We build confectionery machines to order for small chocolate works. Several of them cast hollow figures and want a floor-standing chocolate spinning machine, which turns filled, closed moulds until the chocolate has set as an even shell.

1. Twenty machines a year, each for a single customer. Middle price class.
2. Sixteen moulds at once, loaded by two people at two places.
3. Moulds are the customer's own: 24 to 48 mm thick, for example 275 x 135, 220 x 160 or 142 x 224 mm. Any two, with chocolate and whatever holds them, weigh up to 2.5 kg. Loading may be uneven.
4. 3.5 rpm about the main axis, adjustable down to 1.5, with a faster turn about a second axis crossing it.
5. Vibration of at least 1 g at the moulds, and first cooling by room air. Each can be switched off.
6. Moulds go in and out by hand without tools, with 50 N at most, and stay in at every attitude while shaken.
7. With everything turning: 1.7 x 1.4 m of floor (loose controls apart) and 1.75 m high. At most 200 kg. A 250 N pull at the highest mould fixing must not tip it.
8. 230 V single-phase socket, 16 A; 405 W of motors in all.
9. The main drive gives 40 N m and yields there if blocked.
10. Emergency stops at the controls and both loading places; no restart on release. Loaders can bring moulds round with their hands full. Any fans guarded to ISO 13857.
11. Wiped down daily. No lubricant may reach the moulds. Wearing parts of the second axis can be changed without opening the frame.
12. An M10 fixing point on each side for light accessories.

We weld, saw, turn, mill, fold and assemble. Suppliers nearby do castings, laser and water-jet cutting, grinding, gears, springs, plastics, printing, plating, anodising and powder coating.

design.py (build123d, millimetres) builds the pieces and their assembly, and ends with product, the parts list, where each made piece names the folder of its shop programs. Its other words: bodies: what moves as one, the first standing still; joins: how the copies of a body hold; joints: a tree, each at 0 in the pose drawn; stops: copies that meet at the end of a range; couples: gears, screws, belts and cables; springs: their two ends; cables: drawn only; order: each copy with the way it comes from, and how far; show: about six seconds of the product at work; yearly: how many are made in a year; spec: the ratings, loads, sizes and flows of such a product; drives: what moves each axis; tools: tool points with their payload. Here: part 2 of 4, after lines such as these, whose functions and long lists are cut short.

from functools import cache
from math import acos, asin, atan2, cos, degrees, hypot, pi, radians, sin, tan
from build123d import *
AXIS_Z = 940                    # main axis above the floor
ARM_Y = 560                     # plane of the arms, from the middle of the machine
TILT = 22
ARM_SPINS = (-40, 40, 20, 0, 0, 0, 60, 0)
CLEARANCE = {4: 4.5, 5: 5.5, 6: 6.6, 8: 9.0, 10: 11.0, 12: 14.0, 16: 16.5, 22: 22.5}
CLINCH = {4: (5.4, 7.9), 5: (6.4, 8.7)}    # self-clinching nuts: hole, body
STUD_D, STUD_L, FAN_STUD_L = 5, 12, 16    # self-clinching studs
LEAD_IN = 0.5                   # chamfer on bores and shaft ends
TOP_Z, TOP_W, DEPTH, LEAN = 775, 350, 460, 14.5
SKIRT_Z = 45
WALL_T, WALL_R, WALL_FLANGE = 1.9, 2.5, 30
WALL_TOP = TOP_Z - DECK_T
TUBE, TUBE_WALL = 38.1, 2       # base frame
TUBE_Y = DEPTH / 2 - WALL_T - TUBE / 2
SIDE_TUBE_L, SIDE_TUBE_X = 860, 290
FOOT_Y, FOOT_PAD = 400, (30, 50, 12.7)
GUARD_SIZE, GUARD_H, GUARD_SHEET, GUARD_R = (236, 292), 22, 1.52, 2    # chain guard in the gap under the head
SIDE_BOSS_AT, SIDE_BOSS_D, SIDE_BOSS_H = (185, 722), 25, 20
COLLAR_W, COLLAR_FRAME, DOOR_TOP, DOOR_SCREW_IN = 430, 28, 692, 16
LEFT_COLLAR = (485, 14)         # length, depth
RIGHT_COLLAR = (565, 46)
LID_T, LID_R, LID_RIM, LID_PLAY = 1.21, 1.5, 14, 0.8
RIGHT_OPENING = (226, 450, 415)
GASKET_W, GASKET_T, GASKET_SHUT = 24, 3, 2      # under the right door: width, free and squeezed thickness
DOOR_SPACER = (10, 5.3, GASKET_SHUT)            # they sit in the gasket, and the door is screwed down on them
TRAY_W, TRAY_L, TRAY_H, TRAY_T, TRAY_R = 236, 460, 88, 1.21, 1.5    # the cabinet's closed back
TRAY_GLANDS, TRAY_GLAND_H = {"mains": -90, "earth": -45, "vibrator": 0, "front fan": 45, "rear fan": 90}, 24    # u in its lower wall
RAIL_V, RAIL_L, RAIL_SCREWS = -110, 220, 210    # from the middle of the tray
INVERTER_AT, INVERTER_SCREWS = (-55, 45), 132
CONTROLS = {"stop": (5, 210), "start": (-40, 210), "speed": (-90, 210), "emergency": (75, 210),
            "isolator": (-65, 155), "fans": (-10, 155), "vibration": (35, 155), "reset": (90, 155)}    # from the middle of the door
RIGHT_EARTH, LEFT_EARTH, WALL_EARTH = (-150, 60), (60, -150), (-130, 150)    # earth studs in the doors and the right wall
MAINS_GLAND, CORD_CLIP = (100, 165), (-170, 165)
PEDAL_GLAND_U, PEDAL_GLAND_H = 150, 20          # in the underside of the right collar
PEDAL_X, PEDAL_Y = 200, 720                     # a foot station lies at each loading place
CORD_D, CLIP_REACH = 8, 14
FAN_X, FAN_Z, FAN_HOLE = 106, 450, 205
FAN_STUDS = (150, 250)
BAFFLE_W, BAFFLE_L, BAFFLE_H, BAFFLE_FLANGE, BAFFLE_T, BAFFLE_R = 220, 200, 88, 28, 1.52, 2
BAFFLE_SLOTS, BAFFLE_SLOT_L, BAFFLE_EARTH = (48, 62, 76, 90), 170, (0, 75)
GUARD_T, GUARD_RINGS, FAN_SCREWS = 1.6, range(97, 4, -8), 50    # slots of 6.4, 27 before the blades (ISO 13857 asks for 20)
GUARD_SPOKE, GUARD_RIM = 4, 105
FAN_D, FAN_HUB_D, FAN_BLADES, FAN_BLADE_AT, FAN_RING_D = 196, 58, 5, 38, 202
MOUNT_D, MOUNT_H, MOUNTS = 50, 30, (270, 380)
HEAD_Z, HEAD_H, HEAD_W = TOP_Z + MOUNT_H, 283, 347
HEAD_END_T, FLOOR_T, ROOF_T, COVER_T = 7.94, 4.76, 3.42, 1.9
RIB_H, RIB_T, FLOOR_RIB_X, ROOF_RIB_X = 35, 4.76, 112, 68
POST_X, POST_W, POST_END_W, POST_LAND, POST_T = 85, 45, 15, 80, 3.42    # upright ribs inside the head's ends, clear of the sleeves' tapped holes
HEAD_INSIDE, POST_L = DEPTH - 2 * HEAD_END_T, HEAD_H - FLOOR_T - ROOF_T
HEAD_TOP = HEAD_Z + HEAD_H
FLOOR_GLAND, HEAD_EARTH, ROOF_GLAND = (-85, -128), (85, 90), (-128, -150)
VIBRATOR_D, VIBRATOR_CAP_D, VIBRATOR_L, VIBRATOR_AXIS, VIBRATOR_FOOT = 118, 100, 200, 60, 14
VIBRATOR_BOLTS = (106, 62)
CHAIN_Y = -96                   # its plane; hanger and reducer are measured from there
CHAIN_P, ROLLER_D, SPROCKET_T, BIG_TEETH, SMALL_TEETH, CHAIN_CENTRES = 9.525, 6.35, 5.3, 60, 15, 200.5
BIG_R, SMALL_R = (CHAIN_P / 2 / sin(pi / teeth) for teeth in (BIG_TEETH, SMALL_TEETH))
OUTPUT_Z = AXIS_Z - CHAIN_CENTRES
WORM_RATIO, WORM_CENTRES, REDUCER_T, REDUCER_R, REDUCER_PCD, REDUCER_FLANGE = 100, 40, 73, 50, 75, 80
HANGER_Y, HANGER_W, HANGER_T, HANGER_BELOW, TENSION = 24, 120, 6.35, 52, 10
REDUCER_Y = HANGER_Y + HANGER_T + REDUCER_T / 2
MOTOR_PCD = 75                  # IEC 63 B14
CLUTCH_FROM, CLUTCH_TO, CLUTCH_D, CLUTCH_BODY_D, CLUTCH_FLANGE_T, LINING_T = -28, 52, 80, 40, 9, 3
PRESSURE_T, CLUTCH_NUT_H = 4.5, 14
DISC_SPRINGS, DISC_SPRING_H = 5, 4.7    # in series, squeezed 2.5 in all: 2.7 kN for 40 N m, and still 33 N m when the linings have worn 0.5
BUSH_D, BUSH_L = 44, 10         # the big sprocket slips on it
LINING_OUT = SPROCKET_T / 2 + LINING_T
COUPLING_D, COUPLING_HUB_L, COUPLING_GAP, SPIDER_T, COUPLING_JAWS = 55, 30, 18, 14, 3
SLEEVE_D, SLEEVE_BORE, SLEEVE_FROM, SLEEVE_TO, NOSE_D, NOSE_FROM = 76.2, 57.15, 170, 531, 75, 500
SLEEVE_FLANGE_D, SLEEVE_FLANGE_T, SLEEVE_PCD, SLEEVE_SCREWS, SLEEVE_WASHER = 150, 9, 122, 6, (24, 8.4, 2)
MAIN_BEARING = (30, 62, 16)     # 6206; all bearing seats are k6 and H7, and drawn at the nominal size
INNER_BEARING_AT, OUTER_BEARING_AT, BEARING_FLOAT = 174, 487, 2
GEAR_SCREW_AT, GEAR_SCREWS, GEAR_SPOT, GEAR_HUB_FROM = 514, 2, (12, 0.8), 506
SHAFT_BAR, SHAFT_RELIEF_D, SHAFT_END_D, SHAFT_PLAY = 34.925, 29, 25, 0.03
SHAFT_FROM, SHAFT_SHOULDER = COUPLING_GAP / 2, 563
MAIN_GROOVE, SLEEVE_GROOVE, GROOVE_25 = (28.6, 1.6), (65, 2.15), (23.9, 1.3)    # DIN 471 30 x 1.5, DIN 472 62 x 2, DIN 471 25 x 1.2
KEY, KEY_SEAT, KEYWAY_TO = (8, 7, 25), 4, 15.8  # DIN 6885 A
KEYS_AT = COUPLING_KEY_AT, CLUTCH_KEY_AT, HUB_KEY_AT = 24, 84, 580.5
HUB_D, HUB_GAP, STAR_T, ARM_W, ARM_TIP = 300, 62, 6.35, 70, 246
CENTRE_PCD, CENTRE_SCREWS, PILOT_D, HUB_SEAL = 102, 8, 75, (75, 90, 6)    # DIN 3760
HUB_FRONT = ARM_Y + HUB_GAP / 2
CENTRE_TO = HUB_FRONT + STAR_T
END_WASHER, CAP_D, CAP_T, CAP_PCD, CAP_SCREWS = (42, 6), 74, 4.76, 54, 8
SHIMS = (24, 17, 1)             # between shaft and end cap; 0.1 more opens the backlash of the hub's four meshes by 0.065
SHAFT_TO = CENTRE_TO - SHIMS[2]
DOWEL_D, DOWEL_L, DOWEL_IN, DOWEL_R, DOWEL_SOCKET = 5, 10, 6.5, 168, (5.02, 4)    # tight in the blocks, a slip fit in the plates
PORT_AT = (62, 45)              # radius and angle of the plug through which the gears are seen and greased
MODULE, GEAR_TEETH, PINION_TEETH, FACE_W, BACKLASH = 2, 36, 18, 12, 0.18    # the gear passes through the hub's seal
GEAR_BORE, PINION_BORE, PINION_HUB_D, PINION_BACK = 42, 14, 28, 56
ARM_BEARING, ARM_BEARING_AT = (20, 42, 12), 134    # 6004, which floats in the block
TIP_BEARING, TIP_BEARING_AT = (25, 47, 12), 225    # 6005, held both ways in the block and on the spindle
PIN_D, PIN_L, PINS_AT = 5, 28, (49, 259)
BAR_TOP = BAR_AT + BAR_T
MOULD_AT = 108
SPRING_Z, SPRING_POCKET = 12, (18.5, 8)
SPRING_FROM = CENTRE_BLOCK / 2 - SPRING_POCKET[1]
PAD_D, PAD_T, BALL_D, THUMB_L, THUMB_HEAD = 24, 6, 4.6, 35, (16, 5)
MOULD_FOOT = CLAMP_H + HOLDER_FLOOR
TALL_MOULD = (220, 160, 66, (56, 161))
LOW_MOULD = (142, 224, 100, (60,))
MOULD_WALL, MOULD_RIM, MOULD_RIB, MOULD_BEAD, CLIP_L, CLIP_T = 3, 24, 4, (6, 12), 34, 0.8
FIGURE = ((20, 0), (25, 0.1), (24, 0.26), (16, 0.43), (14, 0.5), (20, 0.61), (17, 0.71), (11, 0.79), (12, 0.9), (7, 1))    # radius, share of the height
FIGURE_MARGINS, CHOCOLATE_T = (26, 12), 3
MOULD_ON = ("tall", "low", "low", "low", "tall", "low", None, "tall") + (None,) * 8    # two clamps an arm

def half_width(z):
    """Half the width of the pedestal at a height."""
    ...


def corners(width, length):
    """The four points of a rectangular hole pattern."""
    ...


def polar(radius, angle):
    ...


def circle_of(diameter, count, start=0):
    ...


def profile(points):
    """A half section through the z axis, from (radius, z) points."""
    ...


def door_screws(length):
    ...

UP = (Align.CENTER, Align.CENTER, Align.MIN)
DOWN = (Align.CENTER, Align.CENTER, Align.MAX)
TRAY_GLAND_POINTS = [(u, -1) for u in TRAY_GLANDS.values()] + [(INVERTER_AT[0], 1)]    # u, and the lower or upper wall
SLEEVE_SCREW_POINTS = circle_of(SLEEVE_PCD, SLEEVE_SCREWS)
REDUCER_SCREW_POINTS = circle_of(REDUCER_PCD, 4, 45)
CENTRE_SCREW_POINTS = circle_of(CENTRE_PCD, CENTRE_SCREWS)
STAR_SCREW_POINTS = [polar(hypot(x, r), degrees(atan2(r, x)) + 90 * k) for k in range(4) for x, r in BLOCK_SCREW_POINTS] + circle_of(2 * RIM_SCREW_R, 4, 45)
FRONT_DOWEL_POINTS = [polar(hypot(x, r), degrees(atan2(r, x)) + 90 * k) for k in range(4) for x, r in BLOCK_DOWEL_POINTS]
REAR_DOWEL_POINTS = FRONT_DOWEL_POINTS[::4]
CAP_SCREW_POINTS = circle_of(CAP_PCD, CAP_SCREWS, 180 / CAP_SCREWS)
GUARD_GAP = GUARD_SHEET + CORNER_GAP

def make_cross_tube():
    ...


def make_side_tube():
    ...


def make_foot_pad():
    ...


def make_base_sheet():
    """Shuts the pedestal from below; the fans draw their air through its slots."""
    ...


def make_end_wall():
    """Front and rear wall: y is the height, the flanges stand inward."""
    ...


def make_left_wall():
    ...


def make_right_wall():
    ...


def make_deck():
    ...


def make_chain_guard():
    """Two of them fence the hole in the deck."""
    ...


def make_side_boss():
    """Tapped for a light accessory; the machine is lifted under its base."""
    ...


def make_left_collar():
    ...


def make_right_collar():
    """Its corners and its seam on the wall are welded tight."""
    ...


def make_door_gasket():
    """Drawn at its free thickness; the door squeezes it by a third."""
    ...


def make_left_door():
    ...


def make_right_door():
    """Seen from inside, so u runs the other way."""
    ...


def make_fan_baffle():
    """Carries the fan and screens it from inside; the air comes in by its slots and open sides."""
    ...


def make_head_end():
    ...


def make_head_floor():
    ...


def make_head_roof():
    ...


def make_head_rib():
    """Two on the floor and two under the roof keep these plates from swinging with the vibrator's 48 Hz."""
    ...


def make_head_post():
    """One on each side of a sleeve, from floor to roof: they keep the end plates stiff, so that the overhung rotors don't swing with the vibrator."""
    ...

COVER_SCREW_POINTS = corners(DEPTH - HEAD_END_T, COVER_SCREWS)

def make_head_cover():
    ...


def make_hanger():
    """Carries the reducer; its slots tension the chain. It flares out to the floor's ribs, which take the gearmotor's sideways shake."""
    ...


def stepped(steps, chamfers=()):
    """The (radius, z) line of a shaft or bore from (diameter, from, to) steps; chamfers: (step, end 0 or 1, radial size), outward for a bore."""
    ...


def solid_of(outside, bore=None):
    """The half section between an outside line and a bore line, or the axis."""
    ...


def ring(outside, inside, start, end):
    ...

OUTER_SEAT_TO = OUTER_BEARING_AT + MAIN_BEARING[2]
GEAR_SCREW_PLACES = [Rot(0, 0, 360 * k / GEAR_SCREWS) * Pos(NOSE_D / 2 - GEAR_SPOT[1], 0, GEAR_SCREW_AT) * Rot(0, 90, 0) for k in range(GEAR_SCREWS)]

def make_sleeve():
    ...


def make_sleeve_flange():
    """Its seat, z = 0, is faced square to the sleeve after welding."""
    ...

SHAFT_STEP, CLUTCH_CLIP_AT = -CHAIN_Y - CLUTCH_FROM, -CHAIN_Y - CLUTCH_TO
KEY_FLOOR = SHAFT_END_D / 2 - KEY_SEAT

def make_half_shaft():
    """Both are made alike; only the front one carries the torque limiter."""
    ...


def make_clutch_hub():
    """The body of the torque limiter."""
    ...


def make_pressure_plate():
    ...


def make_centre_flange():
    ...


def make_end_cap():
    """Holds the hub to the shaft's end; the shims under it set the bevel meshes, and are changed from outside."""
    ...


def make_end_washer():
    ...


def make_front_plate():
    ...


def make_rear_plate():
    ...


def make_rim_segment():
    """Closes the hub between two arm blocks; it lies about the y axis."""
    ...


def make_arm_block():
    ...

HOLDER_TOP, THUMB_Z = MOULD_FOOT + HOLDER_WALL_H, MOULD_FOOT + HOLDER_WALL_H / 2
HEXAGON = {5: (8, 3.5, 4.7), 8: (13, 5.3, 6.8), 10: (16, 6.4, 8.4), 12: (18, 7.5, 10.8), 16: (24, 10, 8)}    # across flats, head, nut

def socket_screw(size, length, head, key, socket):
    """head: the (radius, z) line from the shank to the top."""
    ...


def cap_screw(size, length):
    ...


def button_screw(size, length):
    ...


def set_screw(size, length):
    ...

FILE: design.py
@cache
def sunk_screw(length):
    return socket_screw(6, length, [(3, -3.72), (6.72, 0)], 4, 2.5)


@cache
def hex_bolt(size, length):
    with BuildPart() as part:
        with BuildSketch():
            RegularPolygon(HEXAGON[size][0] / 2, 6, major_radius=False)
        extrude(amount=HEXAGON[size][1])
        Cylinder(size / 2, length, align=DOWN)
    return part.part


@cache
def nut(size, insert=0):
    """insert: the height of a lock nut's nylon collar."""
    flats, _, height = HEXAGON[size]
    with BuildPart() as part:
        with BuildSketch():
            RegularPolygon(flats / 2, 6, major_radius=False)
        extrude(amount=height)
        if insert:
            Cylinder(0.47 * flats, height + insert, align=UP)
        Hole(size / 2)
    return part.part


@cache
def washer(outside, inside, height):
    """Also bearing rings, linings and pins."""
    with BuildPart() as part:
        Cylinder(outside / 2, height, align=UP)
        if inside:
            Hole(inside / 2)
    return part.part


@cache
def clinch_nut(size):
    shank, body = CLINCH[size]
    with BuildPart() as part:
        Cylinder(body / 2, 2, align=UP)
        Cylinder(shank / 2, 0.9, align=DOWN)
        Hole(size / 2)
    return part.part


def bearing_rings(bore, outside, width):
    split = bore + 0.32 * (outside - bore)
    return washer(split, bore, width), washer(outside, split + 0.1, width)


def floating_bearing(bore, outside, width, ball):
    """The inner ring with the track of its balls, which keeps the outer ring in place."""
    rings, centre = bearing_rings(bore, outside, width), Pos((bore + outside) / 4, 0, width / 2) * Rot(90, 0, 0)
    with BuildPart() as inner:
        add(rings[0])
        revolve(centre * Face(Wire.make_circle(ball / 2)), Axis.Z)
    with BuildPart() as outer:
        add(rings[1])
        revolve(centre * Face(Wire.make_circle(ball / 2 + 0.02)), Axis.Z, mode=Mode.SUBTRACT)
    return inner.part, outer.part


def lip_seal(shaft, outside, width):
    with BuildPart() as part:
        r, big = shaft / 2, outside / 2
        revolve(profile([(big, 0), (big, width), (r + 0.8, width), (r + 0.8, 2.5), (r, 1.5), (r + 1, 0.5), (r + 2.5, 0.5),
                         (r + 2.5, width - 1.5), (big - 1.5, width - 1.5), (big - 1.5, 0)]), Axis.Z)
    return part.part


def circlip(outside, inside, thickness):
    with BuildPart() as part:
        with BuildSketch():
            Circle(outside / 2)
            Circle(inside / 2, mode=Mode.SUBTRACT)
            Rectangle(outside, inside / 8, align=(Align.MIN, Align.CENTER), mode=Mode.SUBTRACT)
        extrude(amount=thickness)
    return part.part


def parallel_key(width, height, length):
    """Lies along z, and stands on x = 0."""
    with BuildPart() as part:
        with BuildSketch(Plane.YZ):
            SlotOverall(length, width, rotation=90)
        extrude(amount=height)
    return part.part


GLAND_H = 25


def make_gland():
    with BuildPart() as part:
        revolve(solid_of([(8, -8), (8, 0), (7.6, 0), (7.6, 5.5), (10.6, 5.5), (10.6, 19), (7.6, GLAND_H)], [(4.5, -8), (4.5, GLAND_H)]), Axis.Z)
        with BuildSketch():
            RegularPolygon(9.5, 6, major_radius=False)
            Circle(4.5, mode=Mode.SUBTRACT)
        extrude(amount=3.5)
    return part.part


def make_port_plug():
    return socket_screw(16, 12, [(8, 0), (10.5, 0), (10.5, 3)], 8, 7.5)


def make_tube_plug():
    with BuildPart() as part:
        with BuildSketch():
            RectangleRounded(TUBE, TUBE, 2 * TUBE_WALL)
        extrude(amount=3)
        with BuildSketch():
            RectangleRounded(TUBE - 2 * TUBE_WALL, TUBE - 2 * TUBE_WALL, TUBE_WALL)
            RectangleRounded(TUBE - 4 * TUBE_WALL, TUBE - 4 * TUBE_WALL, 1, mode=Mode.SUBTRACT)
        extrude(amount=-12)
    return part.part


BALL_Z = PAD_T - 1.2            # centre of the thumb screw's ball over the pad's face


def make_thumb_screw():
    """z = 0 is the face of its pad."""
    shank = PAD_T + 1
    with BuildPart() as part:
        revolve(solid_of(stepped([(3.4, BALL_Z, shank), (6, shank, shank + THUMB_L), (THUMB_HEAD[0], shank + THUMB_L, shank + THUMB_L + THUMB_HEAD[1])],
                                 [(1, 0, LEAD_IN), (2, 0, LEAD_IN), (2, 1, LEAD_IN)])), Axis.Z)
        with Locations((0, 0, BALL_Z)):
            Sphere(BALL_D / 2)
    return part.part


def make_thrust_pad():
    with BuildPart() as part:
        revolve(solid_of([(PAD_D / 2, 0), (PAD_D / 2, 2.5), (4, PAD_T)]), Axis.Z)
        with Locations((0, 0, BALL_Z)):
            Sphere(BALL_D / 2, mode=Mode.SUBTRACT)
    return part.part


FOOT_STUD = (16, 62)


def make_foot():
    with BuildPart() as part:
        revolve(solid_of([(30, 0), (30, 5), (12, 13), (12, FOOT_STUD[0]), (6, FOOT_STUD[0]), (6, FOOT_STUD[1])]), Axis.Z)
    return part.part


MOUNT_STUD = 22


def make_rubber_mount():
    with BuildPart() as part:
        Cylinder(MOUNT_D / 2, MOUNT_H, align=UP)
        with Locations((0, 0, MOUNT_H / 2)):
            Cylinder(10 / 2, MOUNT_H + 2 * MOUNT_STUD)
    return part.part


# ---------------------------------------------------------------- Bought: gears and drive

CONE = hypot(GEAR_TEETH, PINION_TEETH) * MODULE / 2


def bevel_point(teeth, height, inner=False):
    """(radius, z from the apex) of a point that lies so far above the pitch cone, at the outer or inner end of the teeth."""
    angle, k = asin(teeth * MODULE / 2 / CONE), 1 - FACE_W / CONE * inner
    return k * (CONE * sin(angle) + height * cos(angle)), k * (CONE * cos(angle) - height * sin(angle))


def tooth_gaps(teeth, first):
    """The gaps of a straight bevel gear with involute flanks of 20 degrees; the first lies at that angle."""
    angle = asin(teeth * MODULE / 2 / CONE)
    pitch = teeth * MODULE / 2 / cos(angle)
    base = pitch * cos(radians(20))

    def involute(radius):
        a = acos(min(base / radius, 1))
        return tan(a) - a

    def flank(height, side, k):
        half = (pi * MODULE + BACKLASH) / 4 / pitch + involute(pitch + height) - involute(pitch)
        r, z = bevel_point(teeth, (pitch + height) * cos(half) - pitch)
        return Vector(r, side * (pitch + height) * sin(half), z) * k

    def section(k):
        low, mid, high = max(base - pitch, -MODULE), 0.1 * MODULE, 1.15 * MODULE
        edges = [Edge.make_line(flank(h, -1, k), flank(h, 1, k)) for h in (-1.25 * MODULE, high)]
        for side in (-1, 1):
            edges += [Edge.make_line(flank(-1.25 * MODULE, side, k), flank(low, side, k)), Edge.make_three_point_arc(*(flank(h, side, k) for h in (low, mid, high)))]
        return Wire(edges)

    gap = Solid.make_loft([section(0.97 - FACE_W / CONE), section(1.03)], ruled=True)
    return [Rot(0, 0, first + 360 * k / teeth) * gap for k in range(teeth)]


def bevel_rim(teeth):
    return [bevel_point(teeth, -2.2 * MODULE, True), bevel_point(teeth, MODULE, True), bevel_point(teeth, MODULE), bevel_point(teeth, -2.2 * MODULE)]


GEAR_ON_SLEEVE = Pos(0, 0, ARM_Y) * Rot(180, 0, 0)
GEAR_THREADS = [(polar(MAIN_BEARING[1] / 2, 360 * k / GEAR_SCREWS), polar(GEAR_BORE / 2, 360 * k / GEAR_SCREWS)) for k in range(GEAR_SCREWS)]


def make_bevel_gear():
    """A matched set, whose maker turns and drills the hubs to order. This hub is centred in the sleeve's nose, and only the gear's back sets its depth."""
    rim, back, end, hub = bevel_rim(GEAR_TEETH), ARM_Y - SLEEVE_TO, ARM_Y - GEAR_HUB_FROM, MAIN_BEARING[1] / 2 - 0.02
    with BuildPart() as part:
        revolve(profile([(GEAR_BORE / 2, rim[0][1]), *rim, (rim[-1][0], back), (hub, back), (hub, end - LEAD_IN), (hub - LEAD_IN, end), (GEAR_BORE / 2, end)]), Axis.Z)
        add(tooth_gaps(GEAR_TEETH, 0), mode=Mode.SUBTRACT)
        with Locations(*[Plane((*outer, ARM_Y - GEAR_SCREW_AT), z_dir=(*outer, 0)) for outer, _ in GEAR_THREADS]):
            Hole(6 / 2, hub / 2)
    return part.part


def make_pinion():
    """It is pinned while it sits against the spindle's shoulder."""
    rim = bevel_rim(PINION_TEETH)
    with BuildPart() as part:
        revolve(profile([(PINION_BORE / 2, rim[0][1]), *rim, (PINION_HUB_D / 2, rim[-1][1] + 1), (PINION_HUB_D / 2, PINION_BACK), (PINION_BORE / 2, PINION_BACK)]), Axis.Z)
        add(tooth_gaps(PINION_TEETH, 90 + 180 / PINION_TEETH), mode=Mode.SUBTRACT)
        with Locations(Pos(0, 0, PINS_AT[0]) * Rot(0, 90, 0)):
            Hole(PIN_D / 2)
    return part.part


def sprocket_plate(teeth, radius, first):
    with BuildSketch() as sketch:
        Circle(CHAIN_P * (0.55 + 1 / tan(pi / teeth)) / 2)
        with PolarLocations(radius, teeth, first):
            Circle(ROLLER_D / 2 + 0.03, mode=Mode.SUBTRACT)
            Polygon((-1, -2.95), (4, -5), (4, 5), (-1, 2.95), align=None, mode=Mode.SUBTRACT)
    return sketch.sketch


def make_big_sprocket():
    teeth = sprocket_plate(BIG_TEETH, BIG_R, 90)
    with BuildPart() as part:
        extrude(teeth, SPROCKET_T / 2, both=True)
        Hole(BUSH_D / 2 + 0.05)
    return part.part


OUTPUT_D, OUTPUT_SHOULDER, OUTPUT_KEY, OUTPUT_KEY_AT = 18, 20, (6, 6, 18), 9
OUTPUT_END = 0.5 - SPROCKET_T / 2


def make_small_sprocket():
    teeth = sprocket_plate(SMALL_TEETH, SMALL_R, 90)
    with BuildPart() as part:
        extrude(teeth, SPROCKET_T / 2, both=True)
        Cylinder(34 / 2, OUTPUT_SHOULDER, align=UP)
        Hole(OUTPUT_D / 2)
        Box(OUTPUT_D / 2 + 2.8, OUTPUT_KEY[0], 2 * OUTPUT_SHOULDER, align=(Align.MIN, Align.CENTER, Align.CENTER), mode=Mode.SUBTRACT)
    return part.part


def chain_rollers():
    """The rollers in order, in the plane of the wheels: the big wheel at the origin, the small one along +y."""
    slant = degrees(asin((BIG_R - SMALL_R) / CHAIN_CENTRES))
    big = [polar(BIG_R, -90 + 360 * k / BIG_TEETH) for k in range(round((90 + slant) * BIG_TEETH / 360) + 1)]
    small = [(x, y + CHAIN_CENTRES) for x, y in (polar(SMALL_R, 90 - 360 * k / SMALL_TEETH) for k in range(round((90 - slant) * SMALL_TEETH / 360), -1, -1))]
    (x0, y0), (x1, y1) = big[-1], small[0]
    links = round(hypot(x1 - x0, y1 - y0) / CHAIN_P)
    half = big + [(x0 + (x1 - x0) * k / links, y0 + (y1 - y0) * k / links) for k in range(1, links)] + small
    return half + [(-x, y) for x, y in half[-2:0:-1]]


def make_chain():
    rollers, inside, plates = chain_rollers(), 5.72, 2.3
    line = Face(Wire.make_polygon([(x, y, 0) for x, y in rollers]))
    with BuildPart() as part:
        with BuildSketch(Plane.XY.offset(inside / 2)):
            add(Face(line.outer_wire().offset_2d(3.2, Kind.INTERSECTION), [line.outer_wire().offset_2d(-3.2, Kind.INTERSECTION)]))
            with Locations(*rollers):
                Circle(4.1)
        mirror(extrude(amount=plates, dir=(0, 0, 1)), Plane.XY, mode=Mode.ADD)
        with Locations(*rollers):
            Cylinder(ROLLER_D / 2, inside)
    return part.part


def make_disc_spring():
    with BuildPart() as part:
        revolve(profile([(CLUTCH_D / 2 - 0.5, 0), (CLUTCH_D / 2, 2.25), (21, DISC_SPRING_H), (20.5, DISC_SPRING_H - 2.25)]), Axis.Z)
    return part.part


def make_clutch_nut():
    with BuildPart() as part:
        Cylinder(58 / 2, CLUTCH_NUT_H, align=UP)
        Hole(CLUTCH_BODY_D / 2)
        with PolarLocations(58 / 2, 4):
            Box(5, 6, CLUTCH_NUT_H, align=UP, mode=Mode.SUBTRACT)
    return part.part


def coupling_jaws(count, first):
    """Sectors of a twelfth of a turn, about the spider's core."""
    with BuildSketch() as sketch:
        with PolarLocations(0, count, first):
            Polygon((0, 0), polar(COUPLING_D, -15), polar(COUPLING_D, 15), align=None)
        Circle(COUPLING_D / 2, mode=Mode.INTERSECT)
    return sketch.sketch


SPIDER_CORE = (SHAFT_END_D + 1, SHAFT_END_D + 6)


def make_coupling_hub():
    """z = 0 is the middle of the coupling."""
    jaws = coupling_jaws(COUPLING_JAWS, 90 / COUPLING_JAWS) - Circle(SPIDER_CORE[1] / 2)
    with BuildPart() as part:
        revolve(ring(COUPLING_D, SHAFT_END_D, SHAFT_FROM, SHAFT_FROM + COUPLING_HUB_L), Axis.Z)
        with Locations((0, 0, SHAFT_FROM)):
            Box(KEYWAY_TO, KEY[0], COUPLING_HUB_L, align=(Align.MIN, Align.CENTER, Align.MIN), mode=Mode.SUBTRACT)
        extrude(Pos(0, 0, SHAFT_FROM) * jaws, SHAFT_FROM + SPIDER_T / 2, dir=(0, 0, -1))
        with Locations(Plane((COUPLING_D / 2, 0, COUPLING_KEY_AT), z_dir=(1, 0, 0))):
            Hole(5 / 2, COUPLING_D / 2)
    return part.part


def make_spider():
    """Its soft pips keep it midway between the hubs."""
    star = coupling_jaws(2 * COUPLING_JAWS, 0) + Circle(SPIDER_CORE[1] / 2) - Circle(SPIDER_CORE[0] / 2)
    with BuildPart() as part:
        extrude(star, SPIDER_T / 2, both=True)
        with PolarLocations(COUPLING_D / 2 - 5, 2 * COUPLING_JAWS):
            Cylinder(2, COUPLING_GAP)
    return part.part


WORM_D, WORM_BEARING_AT, MOTOR_SHAFT, MOTOR_KEY = 24, 36, (11, 23), (4, 4, 16)
WHEEL_R, REDUCER_FLANGE_T, REDUCER_THREAD = WORM_CENTRES - WORM_D / 2 - 0.5, 7, 10
WORM_AXIS = Pos(-WORM_CENTRES, 0, 0) * Rot(90, 0, 0)        # in the reducer, whose y points down to the motor


def make_reducer_housing():
    """z is the output's axis; the motor's flange lies at +y."""
    with BuildPart() as part:
        Cylinder(REDUCER_R, REDUCER_T)
        with Locations(WORM_AXIS):
            Cylinder(26, 2 * REDUCER_R)
            Cylinder(24, REDUCER_FLANGE, align=DOWN)
            with Locations((0, 0, -REDUCER_FLANGE)):
                Cylinder(90 / 2, REDUCER_FLANGE_T, align=UP)
                Cylinder(60.05 / 2, 3, align=UP, mode=Mode.SUBTRACT)
                with Locations(*circle_of(MOTOR_PCD, 4, 45)):
                    Cylinder(CLEARANCE[5] / 2, REDUCER_FLANGE_T, align=UP, mode=Mode.SUBTRACT)
                Cylinder(WORM_D / 2 + 0.05, REDUCER_FLANGE + WORM_BEARING_AT + 10, align=UP, mode=Mode.SUBTRACT)
            Cylinder(20, 2 * WORM_BEARING_AT, mode=Mode.SUBTRACT)
        Cylinder(REDUCER_R - 6, 38, mode=Mode.SUBTRACT)
        Hole(30.1 / 2)
        with Locations(*[(x, y, -REDUCER_T / 2) for x, y in REDUCER_SCREW_POINTS]):
            Cylinder(6 / 2, REDUCER_THREAD + 2, align=UP, mode=Mode.SUBTRACT)
    return part.part


def make_worm_wheel():
    """With its output shaft; z = 0 is the plane of the chain."""
    near, far = REDUCER_Y - REDUCER_T / 2, REDUCER_Y + REDUCER_T / 2
    with BuildPart() as part:
        revolve(solid_of([(OUTPUT_D / 2, OUTPUT_END), (OUTPUT_D / 2, OUTPUT_SHOULDER), (12, OUTPUT_SHOULDER), (12, near + 0.5), (15, near + 0.5), (15, REDUCER_Y - 18.9),
                          (20, REDUCER_Y - 18.9), (20, REDUCER_Y - 9), (WHEEL_R + 3.5, REDUCER_Y - 9), (WHEEL_R, REDUCER_Y - 3), (WHEEL_R, REDUCER_Y + 3), (WHEEL_R + 3.5, REDUCER_Y + 9),
                          (20, REDUCER_Y + 9), (20, REDUCER_Y + 18.9), (15, REDUCER_Y + 18.9), (15, far)]), Axis.Z)
        with Locations((OUTPUT_D / 2 - 3.5, 0, OUTPUT_KEY_AT)):
            add(parallel_key(*OUTPUT_KEY), mode=Mode.SUBTRACT)
        with Locations((0, 0, OUTPUT_END)):
            Cylinder(6 / 2, 16, align=UP, mode=Mode.SUBTRACT)
    return part.part


def make_worm():
    """z = 0 is the motor's flange."""
    with BuildPart() as part:
        with Locations((0, 0, 4)):
            Cylinder(WORM_D / 2, REDUCER_FLANGE + WORM_BEARING_AT + 5.9, align=UP)
        with Locations((0, 0, REDUCER_FLANGE - WORM_BEARING_AT + 2.1), (0, 0, REDUCER_FLANGE + WORM_BEARING_AT - 2.1)):
            Cylinder(15, 4)
        Cylinder(MOTOR_SHAFT[0] / 2, MOTOR_SHAFT[1] + 2, align=UP, mode=Mode.SUBTRACT)
        Box(7.3, MOTOR_KEY[0], MOTOR_SHAFT[1] + 2, align=(Align.MIN, Align.CENTER, Align.MIN), mode=Mode.SUBTRACT)
    return part.part


MOTOR_BOX, MOTOR_BOX_AT, MOTOR_KEY_AT = (46, 74, 74), (72, 0, -70), 13


def make_motor_stator():
    with BuildPart() as part:
        revolve(solid_of([(56, -190), (61, -182), (61, -135), (52, -135), (52, -24), (38, -10), (45, -10), (45, 0), (30, 0), (30, 2.5)]), Axis.Z)
        with Locations((0, 0, -80)):
            with PolarLocations(55, 20):
                Box(12, 2.5, 104)
        with Locations(MOTOR_BOX_AT):
            Box(*MOTOR_BOX)
        revolve(solid_of([(6.05, -150), (6.05, -112), (28, -112), (28, -40), (6.05, -40), (6.05, 2.5)]), Axis.Z, mode=Mode.SUBTRACT)
        with Locations(*circle_of(MOTOR_PCD, 4, 45)):
            Cylinder(5 / 2, 10, align=DOWN, mode=Mode.SUBTRACT)
    return part.part


def make_motor_rotor():
    with BuildPart() as part:
        revolve(solid_of(stepped([(12, -148, -111.9), (55.4, -111.9, -40.1), (12, -40.1, 0), (MOTOR_SHAFT[0], 0, MOTOR_SHAFT[1])])), Axis.Z)
        with Locations((MOTOR_SHAFT[0] / 2 - 2.5, 0, MOTOR_KEY_AT)):
            add(parallel_key(*MOTOR_KEY), mode=Mode.SUBTRACT)
    return part.part


# ---------------------------------------------------------------- Bought: vibrator and fans

VIBRATOR_BODY_L, VIBRATOR_BOX = 92, (66, 66, 24)
VIBRATOR_CABLE = (-VIBRATOR_BOX[0] / 2 - 20, 0, VIBRATOR_D / 2 + 2)


def make_vibrator_housing():
    """Its axis is y; the round covers hide the weights."""
    body, end, cap = VIBRATOR_BODY_L / 2, VIBRATOR_L / 2, VIBRATOR_CAP_D / 2
    half = [(VIBRATOR_D / 2 - 5, 0), (VIBRATOR_D / 2 - 5, body - 10), (VIBRATOR_D / 2, body - 10), (VIBRATOR_D / 2, body), (cap + 5, body), (cap + 5, body + 8), (cap, body + 8),
            (cap - 1, end - 12), (cap - 4, end - 5), (cap - 11, end - 1), (0, end)]
    room = [(24, 0), (24, 30), (6.05, 30), (6.05, body + 10), (cap - 4, body + 10), (cap - 4, end - 12), (0, end - 4)]
    with BuildPart() as part:
        revolve(Rot(90, 0, 0) * profile([(r, -z) for r, z in half[:0:-1]] + half[1:]), Axis.Y)
        with Locations((0, 0, -VIBRATOR_AXIS)):
            Box(VIBRATOR_D + 6, VIBRATOR_BODY_L, VIBRATOR_FOOT, align=UP)
            Box(70, VIBRATOR_BODY_L, 30, align=UP)
        with Locations((0, 0, VIBRATOR_D / 2 - 16)):
            Box(VIBRATOR_BOX[0], VIBRATOR_BOX[1], VIBRATOR_BOX[2] + 6, align=UP)
            with Locations((0, 0, VIBRATOR_BOX[2] + 6)):
                Box(VIBRATOR_BOX[0] + 4, VIBRATOR_BOX[1] + 4, 6, align=UP)
        with Locations(Pos(VIBRATOR_CABLE) * Rot(0, 90, 0)):
            Cylinder(9, 22, align=UP)
        revolve(Rot(90, 0, 0) * profile([(r, -z) for r, z in room[:0:-1]] + room[1:]), Axis.Y, mode=Mode.SUBTRACT)
        Cylinder(3, VIBRATOR_AXIS + 1, align=DOWN, mode=Mode.SUBTRACT)    # condensation drain
        with Locations(*[(x, y, VIBRATOR_FOOT - VIBRATOR_AXIS) for x, y in corners(*VIBRATOR_BOLTS)]):
            Cylinder(CLEARANCE[8] / 2, VIBRATOR_FOOT, align=DOWN, mode=Mode.SUBTRACT)
            Cylinder(10, VIBRATOR_D, align=UP, mode=Mode.SUBTRACT)
    return part.part


def make_vibrator_rotor():
    """Its two weights, 13 kg mm together, give 1200 N at their widest setting."""
    with BuildPart() as part:
        with Locations(Rot(90, 0, 0)):
            Cylinder(6, VIBRATOR_L - 40)
            Cylinder(23.7, 59.8)
            with Locations((0, -17, VIBRATOR_BODY_L / 2 + 22.5), (0, -17, -VIBRATOR_BODY_L / 2 - 22.5)):
                Cylinder(26, 23)
    return part.part


FAN_MOTOR_L, FAN_BLADES_Z, FAN_HUB_TO, FAN_RING_FROM, FAN_LEAD = 36, 51, 69, 30, (0, 38, 20)


def make_fan_stator():
    """The motor, with the wall ring on four struts."""
    with BuildPart() as part:
        Cylinder(32, FAN_MOTOR_L, align=UP)
        with BuildSketch(Plane.XY.offset(10)):
            RectangleRounded(76, 76, 12)
        extrude(amount=18)
        revolve(ring(FAN_RING_D + 2, FAN_RING_D, FAN_RING_FROM, BAFFLE_H - 1), Axis.Z)
        with BuildSketch(Plane.XY.offset(FAN_RING_FROM)):
            for turn in (-45, 45):
                Rectangle(FAN_RING_D + 1, 8, rotation=turn)
        extrude(amount=3)
        revolve(solid_of(stepped([(8.1, 3, 9), (36, 9, 29), (8.1, 29, FAN_MOTOR_L)])), Axis.Z, mode=Mode.SUBTRACT)
        with Locations(*circle_of(FAN_SCREWS, 2)):
            Cylinder(4 / 2, 10, align=UP, mode=Mode.SUBTRACT)
    return part.part


def make_fan_rotor():
    """Its nose ends 15 behind the guard."""
    with BuildPart() as part:
        revolve(solid_of(stepped([(8, 4, 9.1), (35.4, 9.1, 28.9), (8, 28.9, FAN_HUB_TO - 5), (FAN_HUB_D, FAN_HUB_TO - 5, FAN_HUB_TO), (16, FAN_HUB_TO, FAN_HUB_TO + 4)],
                                 [(3, 1, 2), (4, 1, 2)])), Axis.Z)
    return part.part


def make_impeller():
    with BuildSketch() as blade:
        Polygon((FAN_HUB_D / 2 - 8, -9), (FAN_D / 2, -38), (FAN_D / 2, 38), (FAN_HUB_D / 2 - 8, 9), align=None)
        Circle(FAN_D / 2, mode=Mode.INTERSECT)
    with BuildPart() as part:
        with Locations((0, 0, FAN_BLADES_Z)):
            Cylinder(FAN_HUB_D / 2 - 1, 2 * (FAN_HUB_TO - 5 - FAN_BLADES_Z))
            Hole(8 / 2)
        for k in range(FAN_BLADES):
            extrude(Pos(0, 0, FAN_BLADES_Z) * Rot(0, 0, 360 * k / FAN_BLADES) * Rot(20, 0, 0) * blade.sketch, 1.5)
    return part.part


def make_fan_guard():
    """Thin wire rings on a rim and three stout spokes, which cross in the middle."""
    studs = corners(*FAN_STUDS[::-1])
    with BuildPart() as part:
        with BuildSketch():
            Circle(GUARD_RIM + GUARD_SPOKE / 2)
            Circle(GUARD_RIM - GUARD_SPOKE / 2, mode=Mode.SUBTRACT)
            Rectangle(GUARD_SPOKE, 2 * GUARD_RIM)
            for x, y in studs[:2]:
                Rectangle(2 * hypot(x, y), GUARD_SPOKE, rotation=degrees(atan2(y, x)))
            with Locations(*studs):
                Circle(6.5)
                Circle(CLEARANCE[5] / 2, mode=Mode.SUBTRACT)
        extrude(amount=GUARD_SPOKE)
        with BuildSketch(Plane.XY.offset(GUARD_SPOKE - GUARD_T)):
            for radius in GUARD_RINGS:
                Circle(radius + GUARD_T / 2)
                Circle(radius - GUARD_T / 2, mode=Mode.SUBTRACT)
        extrude(amount=GUARD_T)
    return part.part


# ---------------------------------------------------------------- Bought: switchgear

RAIL_H = 7.5
MODULES = {"Terminal strip": (-70, 58, 56, 48), "Breaker": (-22, 36, 85, 70), "Control supply": (6, 18, 90, 58), "Contactor": (38.5, 45, 78, 80),
           "Fuse holder": (80, 36, 80, 62)}    # u, width, length, height
INVERTER = (72, 118, 102)
CONTROL_BODY = 44


def make_rail():
    """Top-hat rail to IEC 60715, 35 x 7.5."""
    with BuildPart() as part:
        with BuildSketch(Plane.YZ):
            half = [(13.5, 0), (13.5, RAIL_H - 1), (17.5, RAIL_H - 1), (17.5, RAIL_H), (12.5, RAIL_H), (12.5, 1)]
            Polygon(*half, *[(-y, z) for y, z in half[::-1]], align=None)
        extrude(amount=RAIL_L / 2, both=True)
        with Locations((-RAIL_SCREWS / 2, 0), (RAIL_SCREWS / 2, 0)):
            Hole(CLEARANCE[4] / 2)
    return part.part


def rail_module(name):
    """Its claws hook under the lips of the rail."""
    _, width, length, height = MODULES[name]
    with BuildPart() as part:
        with BuildSketch(Plane.YZ):
            half = [(17.5, RAIL_H), (17.5, RAIL_H - 1), (16.9, RAIL_H - 1), (18, RAIL_H - 3), (length / 2, RAIL_H - 3), (length / 2, 0.7 * height), (22, 0.7 * height), (22, height)]
            Polygon(*half, *[(-y, z) for y, z in half[::-1]], align=None)
        extrude(amount=width / 2, both=True)
        with Locations((0, 0, height)):
            Box(width - 10, 10, 5, align=UP)
    return part.part


def make_inverter():
    with BuildPart() as part:
        Box(*INVERTER, align=UP)
        Box(INVERTER[0], INVERTER_SCREWS + 12, 3, align=UP)
        with Locations((0, 25, INVERTER[2])):
            Box(50, 40, 2, align=UP)
        with Locations((0, -INVERTER_SCREWS / 2), (0, INVERTER_SCREWS / 2)):
            Hole(CLEARANCE[4] / 2)
    return part.part


def panel_control(head, knob=0):
    """A 22 mm control; head: its (radius, z) line above the bezel; knob: the length of a bar to turn."""
    with BuildPart() as part:
        revolve(solid_of([(10, -CONTROL_BODY), (10, -14), (11, -14), (11, 0), (14.5, 0), (14.5, 5), *head]), Axis.Z)
        if knob:
            with Locations((0, 0, head[-1][1])):
                Box(7, knob, 12, align=UP)
    return part.part


def make_cord_clip():
    with BuildPart() as part:
        with BuildSketch(Plane.YZ):
            with Locations((CLIP_REACH, 6)):
                Circle(6)
            with Locations((-6, 0)):
                Rectangle(CLIP_REACH + 6, 2, align=Align.MIN)
            with Locations((CLIP_REACH, 6)):
                Circle(CORD_D / 2, mode=Mode.SUBTRACT)
        extrude(amount=6, both=True)
        Hole(CLEARANCE[5] / 2)
    return part.part


PLUG_L, PLUG_R = 125, 26


def make_plug():
    """IEC 60309, 16 A, 2P+E."""
    with BuildPart() as part:
        revolve(solid_of([(11, 0), (13, 20), (22, 34), (PLUG_R, 62), (PLUG_R, 88), (21.75, 88), (21.75, PLUG_L)]), Axis.Z)
    return part.part


MUSHROOM = [(9, 5), (9, 16), (20, 16), (20, 22), (14, 27)]
HOOD, HOOD_WALL, PEDAL_STOP = (230, 140, 120), 3, (180, 0, 160)


def make_pedal():
    """The treadle lies under a hood that is open toward +x; the box on top holds the emergency stop's contacts."""
    length, width, height = HOOD
    with BuildPart() as part:
        for inset, mode in ((0, Mode.ADD), (HOOD_WALL, Mode.SUBTRACT)):
            with BuildSketch(Plane.XZ):
                Polygon((inset, inset), (length, inset), (length, height - inset), (length / 2, height - inset), (inset, height / 2 - inset), align=None)
            extrude(amount=width / 2 - inset, both=True, mode=mode)
        with BuildSketch(Plane.XZ):
            Polygon((0, 0), (170, 0), (170, 22), (40, 40), (0, 40), align=None)
        extrude(amount=40, both=True)
        with BuildSketch(Plane(PEDAL_STOP)):
            RectangleRounded(68, 68, 6)
        extrude(amount=height - PEDAL_STOP[2])
    return part.part


def make_pedal_stop():
    with BuildPart() as part:
        revolve(solid_of([(14.5, 0), (14.5, 5), *MUSHROOM]), Axis.Z)
    return part.part


# ---------------------------------------------------------------- Bought: moulds

def figure(length, grow):
    """The solid of a chocolate figure along z, larger all round by grow."""
    start, height = MOULD_FOOT + FIGURE_MARGINS[0] - grow, length - sum(FIGURE_MARGINS) + 2 * grow
    line = [Vector(r + grow, 0, start + share * height) for r, share in FIGURE]
    side = Edge.make_spline(line, parameters=[share for _, share in FIGURE])
    ends = Wire.make_polygon([line[-1], (0, 0, start + height), (0, 0, start), line[0]], close=False)
    return Solid.revolve(Face(Wire([side, *ends.edges()])), 360, Axis.Z)


def mould_half(length, width, spread, clips):
    """Half of a frame mould from the trade, 24 deep. x = 0 is the parting face."""
    on_face = (Align.MIN, Align.CENTER, Align.MIN)
    figures = [Pos(0, y * spread / 2, 0) * Rot(0, 0, 180) for y in (-1, 1)]
    with BuildPart() as part:
        with Locations((0, 0, MOULD_FOOT)):
            Box(MOULD_WALL, width, length, align=on_face)
            Box(MOULD_RIM, MOULD_RIB, length, align=on_face)
            with Locations((0, 0, 0), (0, 0, length - MOULD_WALL)):
                Box(MOULD_RIM, width, MOULD_WALL, align=on_face)
            with Locations(*[(0, y * (width - MOULD_BEAD[1]) / 2, 0) for y in (-1, 1)]):
                Box(*MOULD_BEAD, length, align=on_face)
        with Locations(*figures):
            add(figure(length, MOULD_WALL))
        split(bisect_by=Plane.YZ)
        with Locations(*figures):
            add(figure(length, 0.1), mode=Mode.SUBTRACT)
    return part.part


def chocolate(length):
    with BuildPart() as part:
        add(figure(length, 0))
        add(figure(length, -CHOCOLATE_T), mode=Mode.SUBTRACT)
        Cylinder(8, MOULD_FOOT + FIGURE_MARGINS[0] + 2 * CHOCOLATE_T, align=UP, mode=Mode.SUBTRACT)
    return part.part


def make_mould_clip():
    with BuildPart() as part:
        with Locations((0, CLIP_T, 0)):
            Box(2 * (MOULD_BEAD[0] + CLIP_T), MOULD_BEAD[1] + CLIP_T, CLIP_L, align=(Align.CENTER, Align.MAX, Align.CENTER))
        Box(2 * MOULD_BEAD[0], MOULD_BEAD[1], CLIP_L, align=(Align.CENTER, Align.MAX, Align.CENTER), mode=Mode.SUBTRACT)
    return part.part


# ---------------------------------------------------------------- Places

def on(frames, points, z=0, flip=False):
    """A place at each (x, y) point of each frame, at the height z; flip turns it over."""
    return [frame * Pos(x, y, z) * Rot(180 * flip, 0, 0) for frame in frames for x, y in points]


def at_z(frames, *heights, flip=False):
    return [frame * Pos(0, 0, z) * Rot(180 * flip, 0, 0) for frame in frames for z in heights]


WORLD = Location()
ENDS = [Rot(0, 0, 0), Rot(0, 0, 180)]                       # front, rear
FACES = [end * Pos(0, -DEPTH / 2, 0) * Rot(90, 0, 0) for end in ENDS]    # z outward from the end faces, y up
RIGHT, LEFT = (end * Plane((half_width(SKIRT_Z), 0, SKIRT_Z), (0, 1, 0), (cos(radians(LEAN)), 0, sin(radians(LEAN)))).location for end in ENDS)    # u, v, outward
LEFT_FRAME, RIGHT_FRAME = (wall * Pos(0, DOOR_TOP - length / 2, depth) for wall, (length, depth) in ((LEFT, LEFT_COLLAR), (RIGHT, RIGHT_COLLAR)))    # faces of the collars
LEFT_DOOR, RIGHT_DOOR = LEFT_FRAME * Pos(0, 0, LID_T), RIGHT_FRAME * Pos(0, 0, GASKET_SHUT + LID_T)
INWARD = Rot(0, 180, 0)
TRAY_DEPTH = WALL_T + TRAY_H - TRAY_T
TRAY = RIGHT * Pos(0, RIGHT_OPENING[2], -TRAY_DEPTH)
CONTROL = {name: RIGHT_DOOR * Pos(u, v, 0) for name, (u, v) in CONTROLS.items()}

FEET = corners(2 * SIDE_TUBE_X, 2 * FOOT_Y)
TUBE_ENDS = [Pos(x, y, SKIRT_Z + TUBE / 2) * Rot(-90 if y > 0 else 90, 0, 0) for x, y in corners(2 * SIDE_TUBE_X, SIDE_TUBE_L)]
FAN_SEAT = BAFFLE_H + GUARD_SPOKE + WALL_T
FANS = [face * Pos(-FAN_X, FAN_Z, -FAN_SEAT) * Rot(0, 0, -90) for face in FACES]
FAN_STUD_PLACES = on(FANS, corners(*FAN_STUDS[::-1]), FAN_SEAT, flip=True)
EARTH_SEATS = [(RIGHT * Pos(*WALL_EARTH, 0), WALL_T), (RIGHT_DOOR * Pos(*RIGHT_EARTH, 0), LID_T), (LEFT_DOOR * Pos(*LEFT_EARTH, 0), LID_T),
               (Pos(*HEAD_EARTH, HEAD_Z + FLOOR_T), FLOOR_T), *[(fan * Pos(*BAFFLE_EARTH, 0), BAFFLE_T) for fan in FANS]]    # face of the head, thickness
EARTH_STUDS = [seat * INWARD for seat, _ in EARTH_SEATS]
RIBS = [Pos(side * x - RIB_T / 2, 0, z) * Rot(0, 90, 0) for x, z in ((FLOOR_RIB_X, HEAD_Z + FLOOR_T + RIB_H / 2), (ROOF_RIB_X, HEAD_TOP - ROOF_T - RIB_H / 2)) for side in (-1, 1)]
POSTS = [end * Plane((side * POST_X - POST_T / 2, -HEAD_INSIDE / 2, HEAD_Z + FLOOR_T + POST_L / 2), (0, 1, 0), (1, 0, 0)).location for end in ENDS for side in (-1, 1)]
COVERS = [end * Plane((HEAD_W / 2, 0, HEAD_Z + HEAD_H / 2), (0, 1, 0), (1, 0, 0)).location for end in ENDS]
VIBRATOR = Pos(0, 0, HEAD_TOP + VIBRATOR_AXIS)
WALL_GLAND = LEFT * Pos(*MAINS_GLAND, 0)
BOX_GLANDS = [TRAY * Pos(u, end * TRAY_L / 2, TRAY_GLAND_H) * Rot(-90 * end, 0, 0) for u, end in TRAY_GLAND_POINTS]
COLLAR_GLANDS = [RIGHT * Pos(u * PEDAL_GLAND_U, DOOR_TOP - RIGHT_COLLAR[0], PEDAL_GLAND_H) * Rot(90, 0, 0) for u in (-1, 1)]
HEAD_GLANDS = [Pos(*FLOOR_GLAND, HEAD_Z + FLOOR_T), Pos(*ROOF_GLAND, HEAD_TOP)]
CLIP = LEFT * Pos(*CORD_CLIP, 0)
PLUG = Pos(-60, 300, PLUG_R) * Rot(0, 90, 0)
PEDALS = [Pos(PEDAL_X, y * PEDAL_Y, 0) * Rot(0, 0, y * 90) for y in (-1, 1)]

CHAIN = Pos(0, CHAIN_Y, AXIS_Z) * Rot(-90, 0, 0)            # z to the rear, y down
OUTPUT = CHAIN * Pos(0, CHAIN_CENTRES, 0)
REDUCER = OUTPUT * Pos(0, 0, REDUCER_Y)
MOTOR = REDUCER * WORM_AXIS * Pos(0, 0, -REDUCER_FLANGE)

SIDES = [Pos(0, 0, AXIS_Z) * Rot(0, TILT, 0) * Rot(turn, 0, 0) for turn in (90, -90)]    # z outward along the main axis
CLUTCH = Pos(0, CHAIN_Y, 0) * SIDES[1]
DISCS_FROM = LINING_OUT + PRESSURE_T
DISCS = [CLUTCH * Pos(0, 0, DISCS_FROM + (k + k % 2) * DISC_SPRING_H) * Rot(180 * (k % 2), 0, 0) for k in range(DISC_SPRINGS)]
SET_SCREW_L = 10
SLEEVE_FLANGES = [face * Pos(0, AXIS_Z, 0) for face in FACES]
BLOCKS = [side * Pos(0, 0, ARM_Y) * Rot(0, 0, -90 * k) * Rot(-90, 0, 0) for side in SIDES for k in range(4)]    # z outward along the arm
ARMS = [block * Rot(0, 0, spin) for block, spin in zip(BLOCKS, ARM_SPINS)]
BAR_ENDS = [arm * Rot(0, 0, turn) * Pos(0, 0, BAR_TOP) for arm in ARMS for turn in (0, 180)]
CLAMPS = [end * Pos(MOULD_AT, 0, 0) for end in BAR_ENDS]
JAWS = HOLDERS = CLAMPS         # a holder is latched in every clamp, with or without a mould
SPRINGS = [end * Pos(SPRING_FROM, 0, SPRING_Z) * Rot(0, 90, 0) for end in BAR_ENDS]
MOULDS = {kind: [clamp for clamp, mould in zip(CLAMPS, MOULD_ON) if mould == kind] for kind in ("tall", "low")}
MOULD_SIZES = {"tall": TALL_MOULD, "low": LOW_MOULD}
HALVES = {kind: [clamp * end for clamp in MOULDS[kind] for end in ENDS] for kind in MOULDS}
THUMBS = [holder * Pos(-MOULD_RIM, 0, THUMB_Z) * Rot(0, -90, 0) for holder in HOLDERS]
HUB_BACK = ARM_Y - HUB_GAP / 2
FRONT_PLATES, REAR_PLATES = at_z(SIDES, HUB_FRONT), at_z(SIDES, HUB_BACK, flip=True)


def door_fixings(left, right, z=0, flip=False):
    return on([left], door_screws(LEFT_COLLAR[0]), z, flip) + on([right], door_screws(RIGHT_COLLAR[0]), z, flip)


def clip_places(kind):
    return [half * Pos(0, MOULD_SIZES[kind][1] / 2, MOULD_FOOT + z) for half in HALVES[kind] for z in MOULD_SIZES[kind][3]]


def copies(piece, places):
    return [place * piece for place in places]


if __name__ == "__main__":
    main_inner, main_outer = floating_bearing(*MAIN_BEARING, 9.525)
    arm_inner, arm_outer = floating_bearing(*ARM_BEARING, 6.35)
    tip_inner, tip_outer = bearing_rings(*TIP_BEARING)
    gland, button, clip_25 = make_gland(), panel_control([(11, 5), (11, 10)]), circlip(30, GROOVE_25[0], 1.2)
    selector = panel_control([(12, 9)], 26)
    assembly = Compound(children=[
        *copies(make_cross_tube(), [Pos(0, y * TUBE_Y, SKIRT_Z + TUBE / 2) for y in (-1, 1)]),  # Cross tube
        *copies(make_side_tube(), [Pos(x * SIDE_TUBE_X, 0, SKIRT_Z + TUBE / 2) * Rot(0, 0, 90) for x in (-1, 1)]),  # Side tube
        *copies(make_tube_plug(), TUBE_ENDS),  # Tube plug
        *copies(make_foot_pad(), on([WORLD], FEET, SKIRT_Z - FOOT_PAD[2])),  # Foot pad
        *copies(make_foot(), on([WORLD], FEET)),  # Foot
        *copies(nut(12), on([WORLD], FEET, SKIRT_Z - FOOT_PAD[2], flip=True)),  # Foot nut
        Pos(0, 0, SKIRT_Z + TUBE) * make_base_sheet(),  # Base sheet-1
        *copies(make_end_wall(), [face * INWARD for face in FACES]),  # End wall
        LEFT * Pos(0, 0, -WALL_T) * make_left_wall(),  # Left wall-1
        RIGHT * Pos(0, 0, -WALL_T) * make_right_wall(),  # Right wall-1
        Pos(0, 0, WALL_TOP) * make_deck(),  # Deck-1
        *copies(make_chain_guard(), [end * Pos(GUARD_GAP - GUARD_SIZE[0] / 2, GUARD_SIZE[1] / 2, TOP_Z + GUARD_H / 2) * Rot(90, 0, 0) for end in ENDS]),  # Chain guard
        *copies(make_side_boss(), on([LEFT, RIGHT], [SIDE_BOSS_AT])),  # Side boss
        LEFT_FRAME * INWARD * make_left_collar(),  # Left collar-1
        RIGHT_FRAME * INWARD * make_right_collar(),  # Right collar-1
        RIGHT_FRAME * Pos(0, 0, (GASKET_SHUT - GASKET_T) / 2) * make_door_gasket(),  # Door gasket-1
        *copies(washer(*DOOR_SPACER), on([RIGHT_FRAME], door_screws(RIGHT_COLLAR[0]))),  # Door spacer
        LEFT_DOOR * INWARD * make_left_door(),  # Left door-1
        RIGHT_DOOR * INWARD * make_right_door(),  # Right door-1
        *copies(button_screw(5, 10), door_fixings(LEFT_DOOR, RIGHT_DOOR)),  # Door screw
        *copies(clinch_nut(5), door_fixings(LEFT_FRAME, RIGHT_FRAME, -WALL_T, flip=True)),  # Door nut
        *copies(make_rubber_mount(), on([WORLD], corners(*MOUNTS), TOP_Z)),  # Rubber mount
        *copies(nut(10, 3), on([WORLD], corners(*MOUNTS), WALL_TOP, flip=True) + on([WORLD], corners(*MOUNTS), HEAD_Z + FLOOR_T)),  # Mount nut

        *copies(washer(STUD_D, 0, FAN_STUD_L), FAN_STUD_PLACES),  # Fan stud
        *copies(make_fan_guard(), at_z(FANS, BAFFLE_H)),  # Fan guard
        *copies(make_fan_baffle(), at_z(FANS, -BAFFLE_T)),  # Fan baffle
        *copies(nut(5, 1.5), at_z(FAN_STUD_PLACES, WALL_T + GUARD_SPOKE + BAFFLE_T)),  # Fan nut
        *copies(make_fan_stator(), FANS),  # Fan stator
        *copies(make_fan_rotor(), FANS),  # Fan rotor
        *copies(make_impeller(), [fan * Rot(0, 0, 90 + FAN_BLADE_AT) for fan in FANS]),  # Impeller
        *copies(cap_screw(4, 8), on(FANS, circle_of(FAN_SCREWS, 2), -BAFFLE_T, flip=True)),  # Fan screw

        *copies(make_head_end(), [face * Pos(0, HEAD_Z + HEAD_H / 2, -HEAD_END_T) for face in FACES]),  # Head end
        Pos(0, 0, HEAD_Z) * make_head_floor(),  # Head floor-1
        Pos(0, 0, HEAD_TOP - ROOF_T) * make_head_roof(),  # Head roof-1
        *copies(make_head_rib(), RIBS),  # Head rib
        *copies(make_head_post(), POSTS),  # Head post
        Pos(0, CHAIN_Y + HANGER_Y + HANGER_T, OUTPUT_Z) * Rot(90, 0, 0) * make_hanger(),  # Hanger-1
        *copies(make_head_cover(), COVERS),  # Head cover
        *copies(button_screw(4, 8), on(COVERS, COVER_SCREW_POINTS, COVER_T)),  # Cover screw
        VIBRATOR * make_vibrator_housing(),  # Vibrator housing-1
        VIBRATOR * make_vibrator_rotor(),  # Vibrator rotor-1
        *copies(cap_screw(8, 30), on([WORLD], corners(*VIBRATOR_BOLTS), HEAD_TOP + VIBRATOR_FOOT)),  # Vibrator bolt
        *copies(nut(8, 2.4), on([WORLD], corners(*VIBRATOR_BOLTS), HEAD_TOP - ROOF_T, flip=True)),  # Vibrator nut

        MOTOR * make_motor_stator(),  # Motor stator-1
        MOTOR * make_motor_rotor(),  # Motor rotor-1
        MOTOR * Pos(MOTOR_SHAFT[0] / 2 - 2.5, 0, MOTOR_KEY_AT) * parallel_key(*MOTOR_KEY),  # Motor key-1
        *copies(hex_bolt(5, 16), on([MOTOR], circle_of(MOTOR_PCD, 4, 45), REDUCER_FLANGE_T)),  # Motor bolt
        REDUCER * make_reducer_housing(),  # Reducer housing-1
        MOTOR * make_worm(),  # Worm-1
        OUTPUT * make_worm_wheel(),  # Worm wheel-1
        *copies(washer(12, 6.4, 1.6), on([OUTPUT], REDUCER_SCREW_POINTS, HANGER_Y, flip=True)),  # Reducer washer
        *copies(cap_screw(6, 16), on([OUTPUT], REDUCER_SCREW_POINTS, HANGER_Y - 1.6, flip=True)),  # Reducer screw
        OUTPUT * Pos(OUTPUT_D / 2 - 3.5, 0, OUTPUT_KEY_AT) * parallel_key(*OUTPUT_KEY),  # Output key-1
        OUTPUT * make_small_sprocket(),  # Small sprocket-1
        OUTPUT * Pos(0, 0, -SPROCKET_T / 2 - 2) * washer(25, 6.4, 2),  # Sprocket washer-1
        OUTPUT * Pos(0, 0, -SPROCKET_T / 2 - 2) * INWARD * cap_screw(6, 16),  # Sprocket screw-1
        CHAIN * make_chain(),  # Chain-1
        CHAIN * make_big_sprocket(),  # Big sprocket-1
        CLUTCH * make_clutch_hub(),  # Clutch hub-1
        CLUTCH * Pos(0, 0, -LINING_OUT) * washer(BUSH_D, CLUTCH_BODY_D + 0.05, BUSH_L),  # Clutch bush-1
        *copies(washer(CLUTCH_D, BUSH_D + 0.4, LINING_T), at_z([CLUTCH], -LINING_OUT, SPROCKET_T / 2)),  # Lining
        CLUTCH * Pos(0, 0, LINING_OUT) * make_pressure_plate(),  # Pressure plate-1
        *copies(make_disc_spring(), DISCS),  # Disc spring
        CLUTCH * Pos(0, 0, DISCS_FROM + DISC_SPRINGS * DISC_SPRING_H) * make_clutch_nut(),  # Clutch nut-1
        SIDES[0] * Pos(KEY_FLOOR, 0, CLUTCH_KEY_AT) * parallel_key(*KEY),  # Clutch key-1
        SIDES[0] * Pos(0, 0, CLUTCH_CLIP_AT - 1.2) * clip_25,  # Clutch circlip-1
        *copies(make_coupling_hub(), SIDES),  # Coupling hub
        SIDES[0] * make_spider(),  # Spider-1
        *copies(set_screw(5, SET_SCREW_L), [side * Pos(KEY_FLOOR + KEY[1] + SET_SCREW_L, 0, COUPLING_KEY_AT) * Rot(0, 90, 0) for side in SIDES]),  # Set screw

        *copies(make_sleeve(), SIDES),  # Sleeve
        *copies(make_sleeve_flange(), SLEEVE_FLANGES),  # Sleeve flange
        *copies(washer(*SLEEVE_WASHER), on(SLEEVE_FLANGES, SLEEVE_SCREW_POINTS, SLEEVE_FLANGE_T)),  # Sleeve washer
        *copies(cap_screw(8, 20), on(SLEEVE_FLANGES, SLEEVE_SCREW_POINTS, SLEEVE_FLANGE_T + SLEEVE_WASHER[2])),  # Sleeve screw
        *copies(make_half_shaft(), SIDES),  # Half shaft
        *copies(main_inner, at_z(SIDES, INNER_BEARING_AT, OUTER_BEARING_AT)),  # Main bearing inner
        *copies(main_outer, at_z(SIDES, INNER_BEARING_AT, OUTER_BEARING_AT)),  # Main bearing outer
        *copies(circlip(35.6, MAIN_GROOVE[0], 1.5), at_z(SIDES, INNER_BEARING_AT - 1.5, OUTER_SEAT_TO)),  # Main circlip
        *copies(circlip(SLEEVE_GROOVE[0], 55, 2), at_z(SIDES, OUTER_SEAT_TO)),  # Sleeve circlip
        *copies(parallel_key(*KEY), [side * Pos(KEY_FLOOR, 0, at) for side in SIDES for at in (COUPLING_KEY_AT, HUB_KEY_AT)]),  # Shaft key
        *copies(make_bevel_gear(), [side * GEAR_ON_SLEEVE for side in SIDES]),  # Bevel gear
        *copies(button_screw(6, 16), [side * place for side in SIDES for place in GEAR_SCREW_PLACES]),  # Gear screw

        *copies(make_rear_plate(), REAR_PLATES),  # Rear plate
        *copies(lip_seal(*HUB_SEAL), REAR_PLATES),  # Hub seal
        *copies(make_port_plug(), on(REAR_PLATES, [polar(*PORT_AT)], STAR_T)),  # Port plug
        *copies(washer(DOWEL_D, 0, DOWEL_L), on(REAR_PLATES, REAR_DOWEL_POINTS, -DOWEL_IN)),  # Rear dowel
        *copies(make_centre_flange(), SIDES),  # Centre flange
        *copies(washer(*SHIMS), at_z(SIDES, SHAFT_TO)),  # Shim
        *copies(make_end_cap(), at_z(SIDES, CENTRE_TO)),  # End cap
        *copies(cap_screw(5, 16), on(SIDES, CAP_SCREW_POINTS, CENTRE_TO + CAP_T)),  # Cap screw
        *copies(make_end_washer(), at_z(SIDES, CENTRE_TO + CAP_T)),  # End washer
        *copies(hex_bolt(10, 30), at_z(SIDES, CENTRE_TO + CAP_T + END_WASHER[1])),  # End bolt
        *copies(make_front_plate(), FRONT_PLATES),  # Front plate
        *copies(washer(DOWEL_D, 0, DOWEL_L), on(FRONT_PLATES, FRONT_DOWEL_POINTS, -DOWEL_IN)),  # Front dowel
        *copies(button_screw(8, 16), on(SIDES, CENTRE_SCREW_POINTS, CENTRE_TO)),  # Centre screw
        *copies(make_rim_segment(), [side * Pos(0, 0, HUB_BACK) * Rot(0, 0, 45 + 90 * k) for side in SIDES for k in range(4)]),  # Rim segment
        *copies(sunk_screw(16), on(SIDES, STAR_SCREW_POINTS, CENTRE_TO)),  # Front screw
        *copies(sunk_screw(16), on(SIDES, STAR_SCREW_POINTS, HUB_BACK - STAR_T, flip=True)),  # Rear screw

        *copies(make_arm_block(), BLOCKS),  # Arm block
        *copies(arm_outer, at_z(BLOCKS, ARM_BEARING_AT)),  # Arm bearing outer
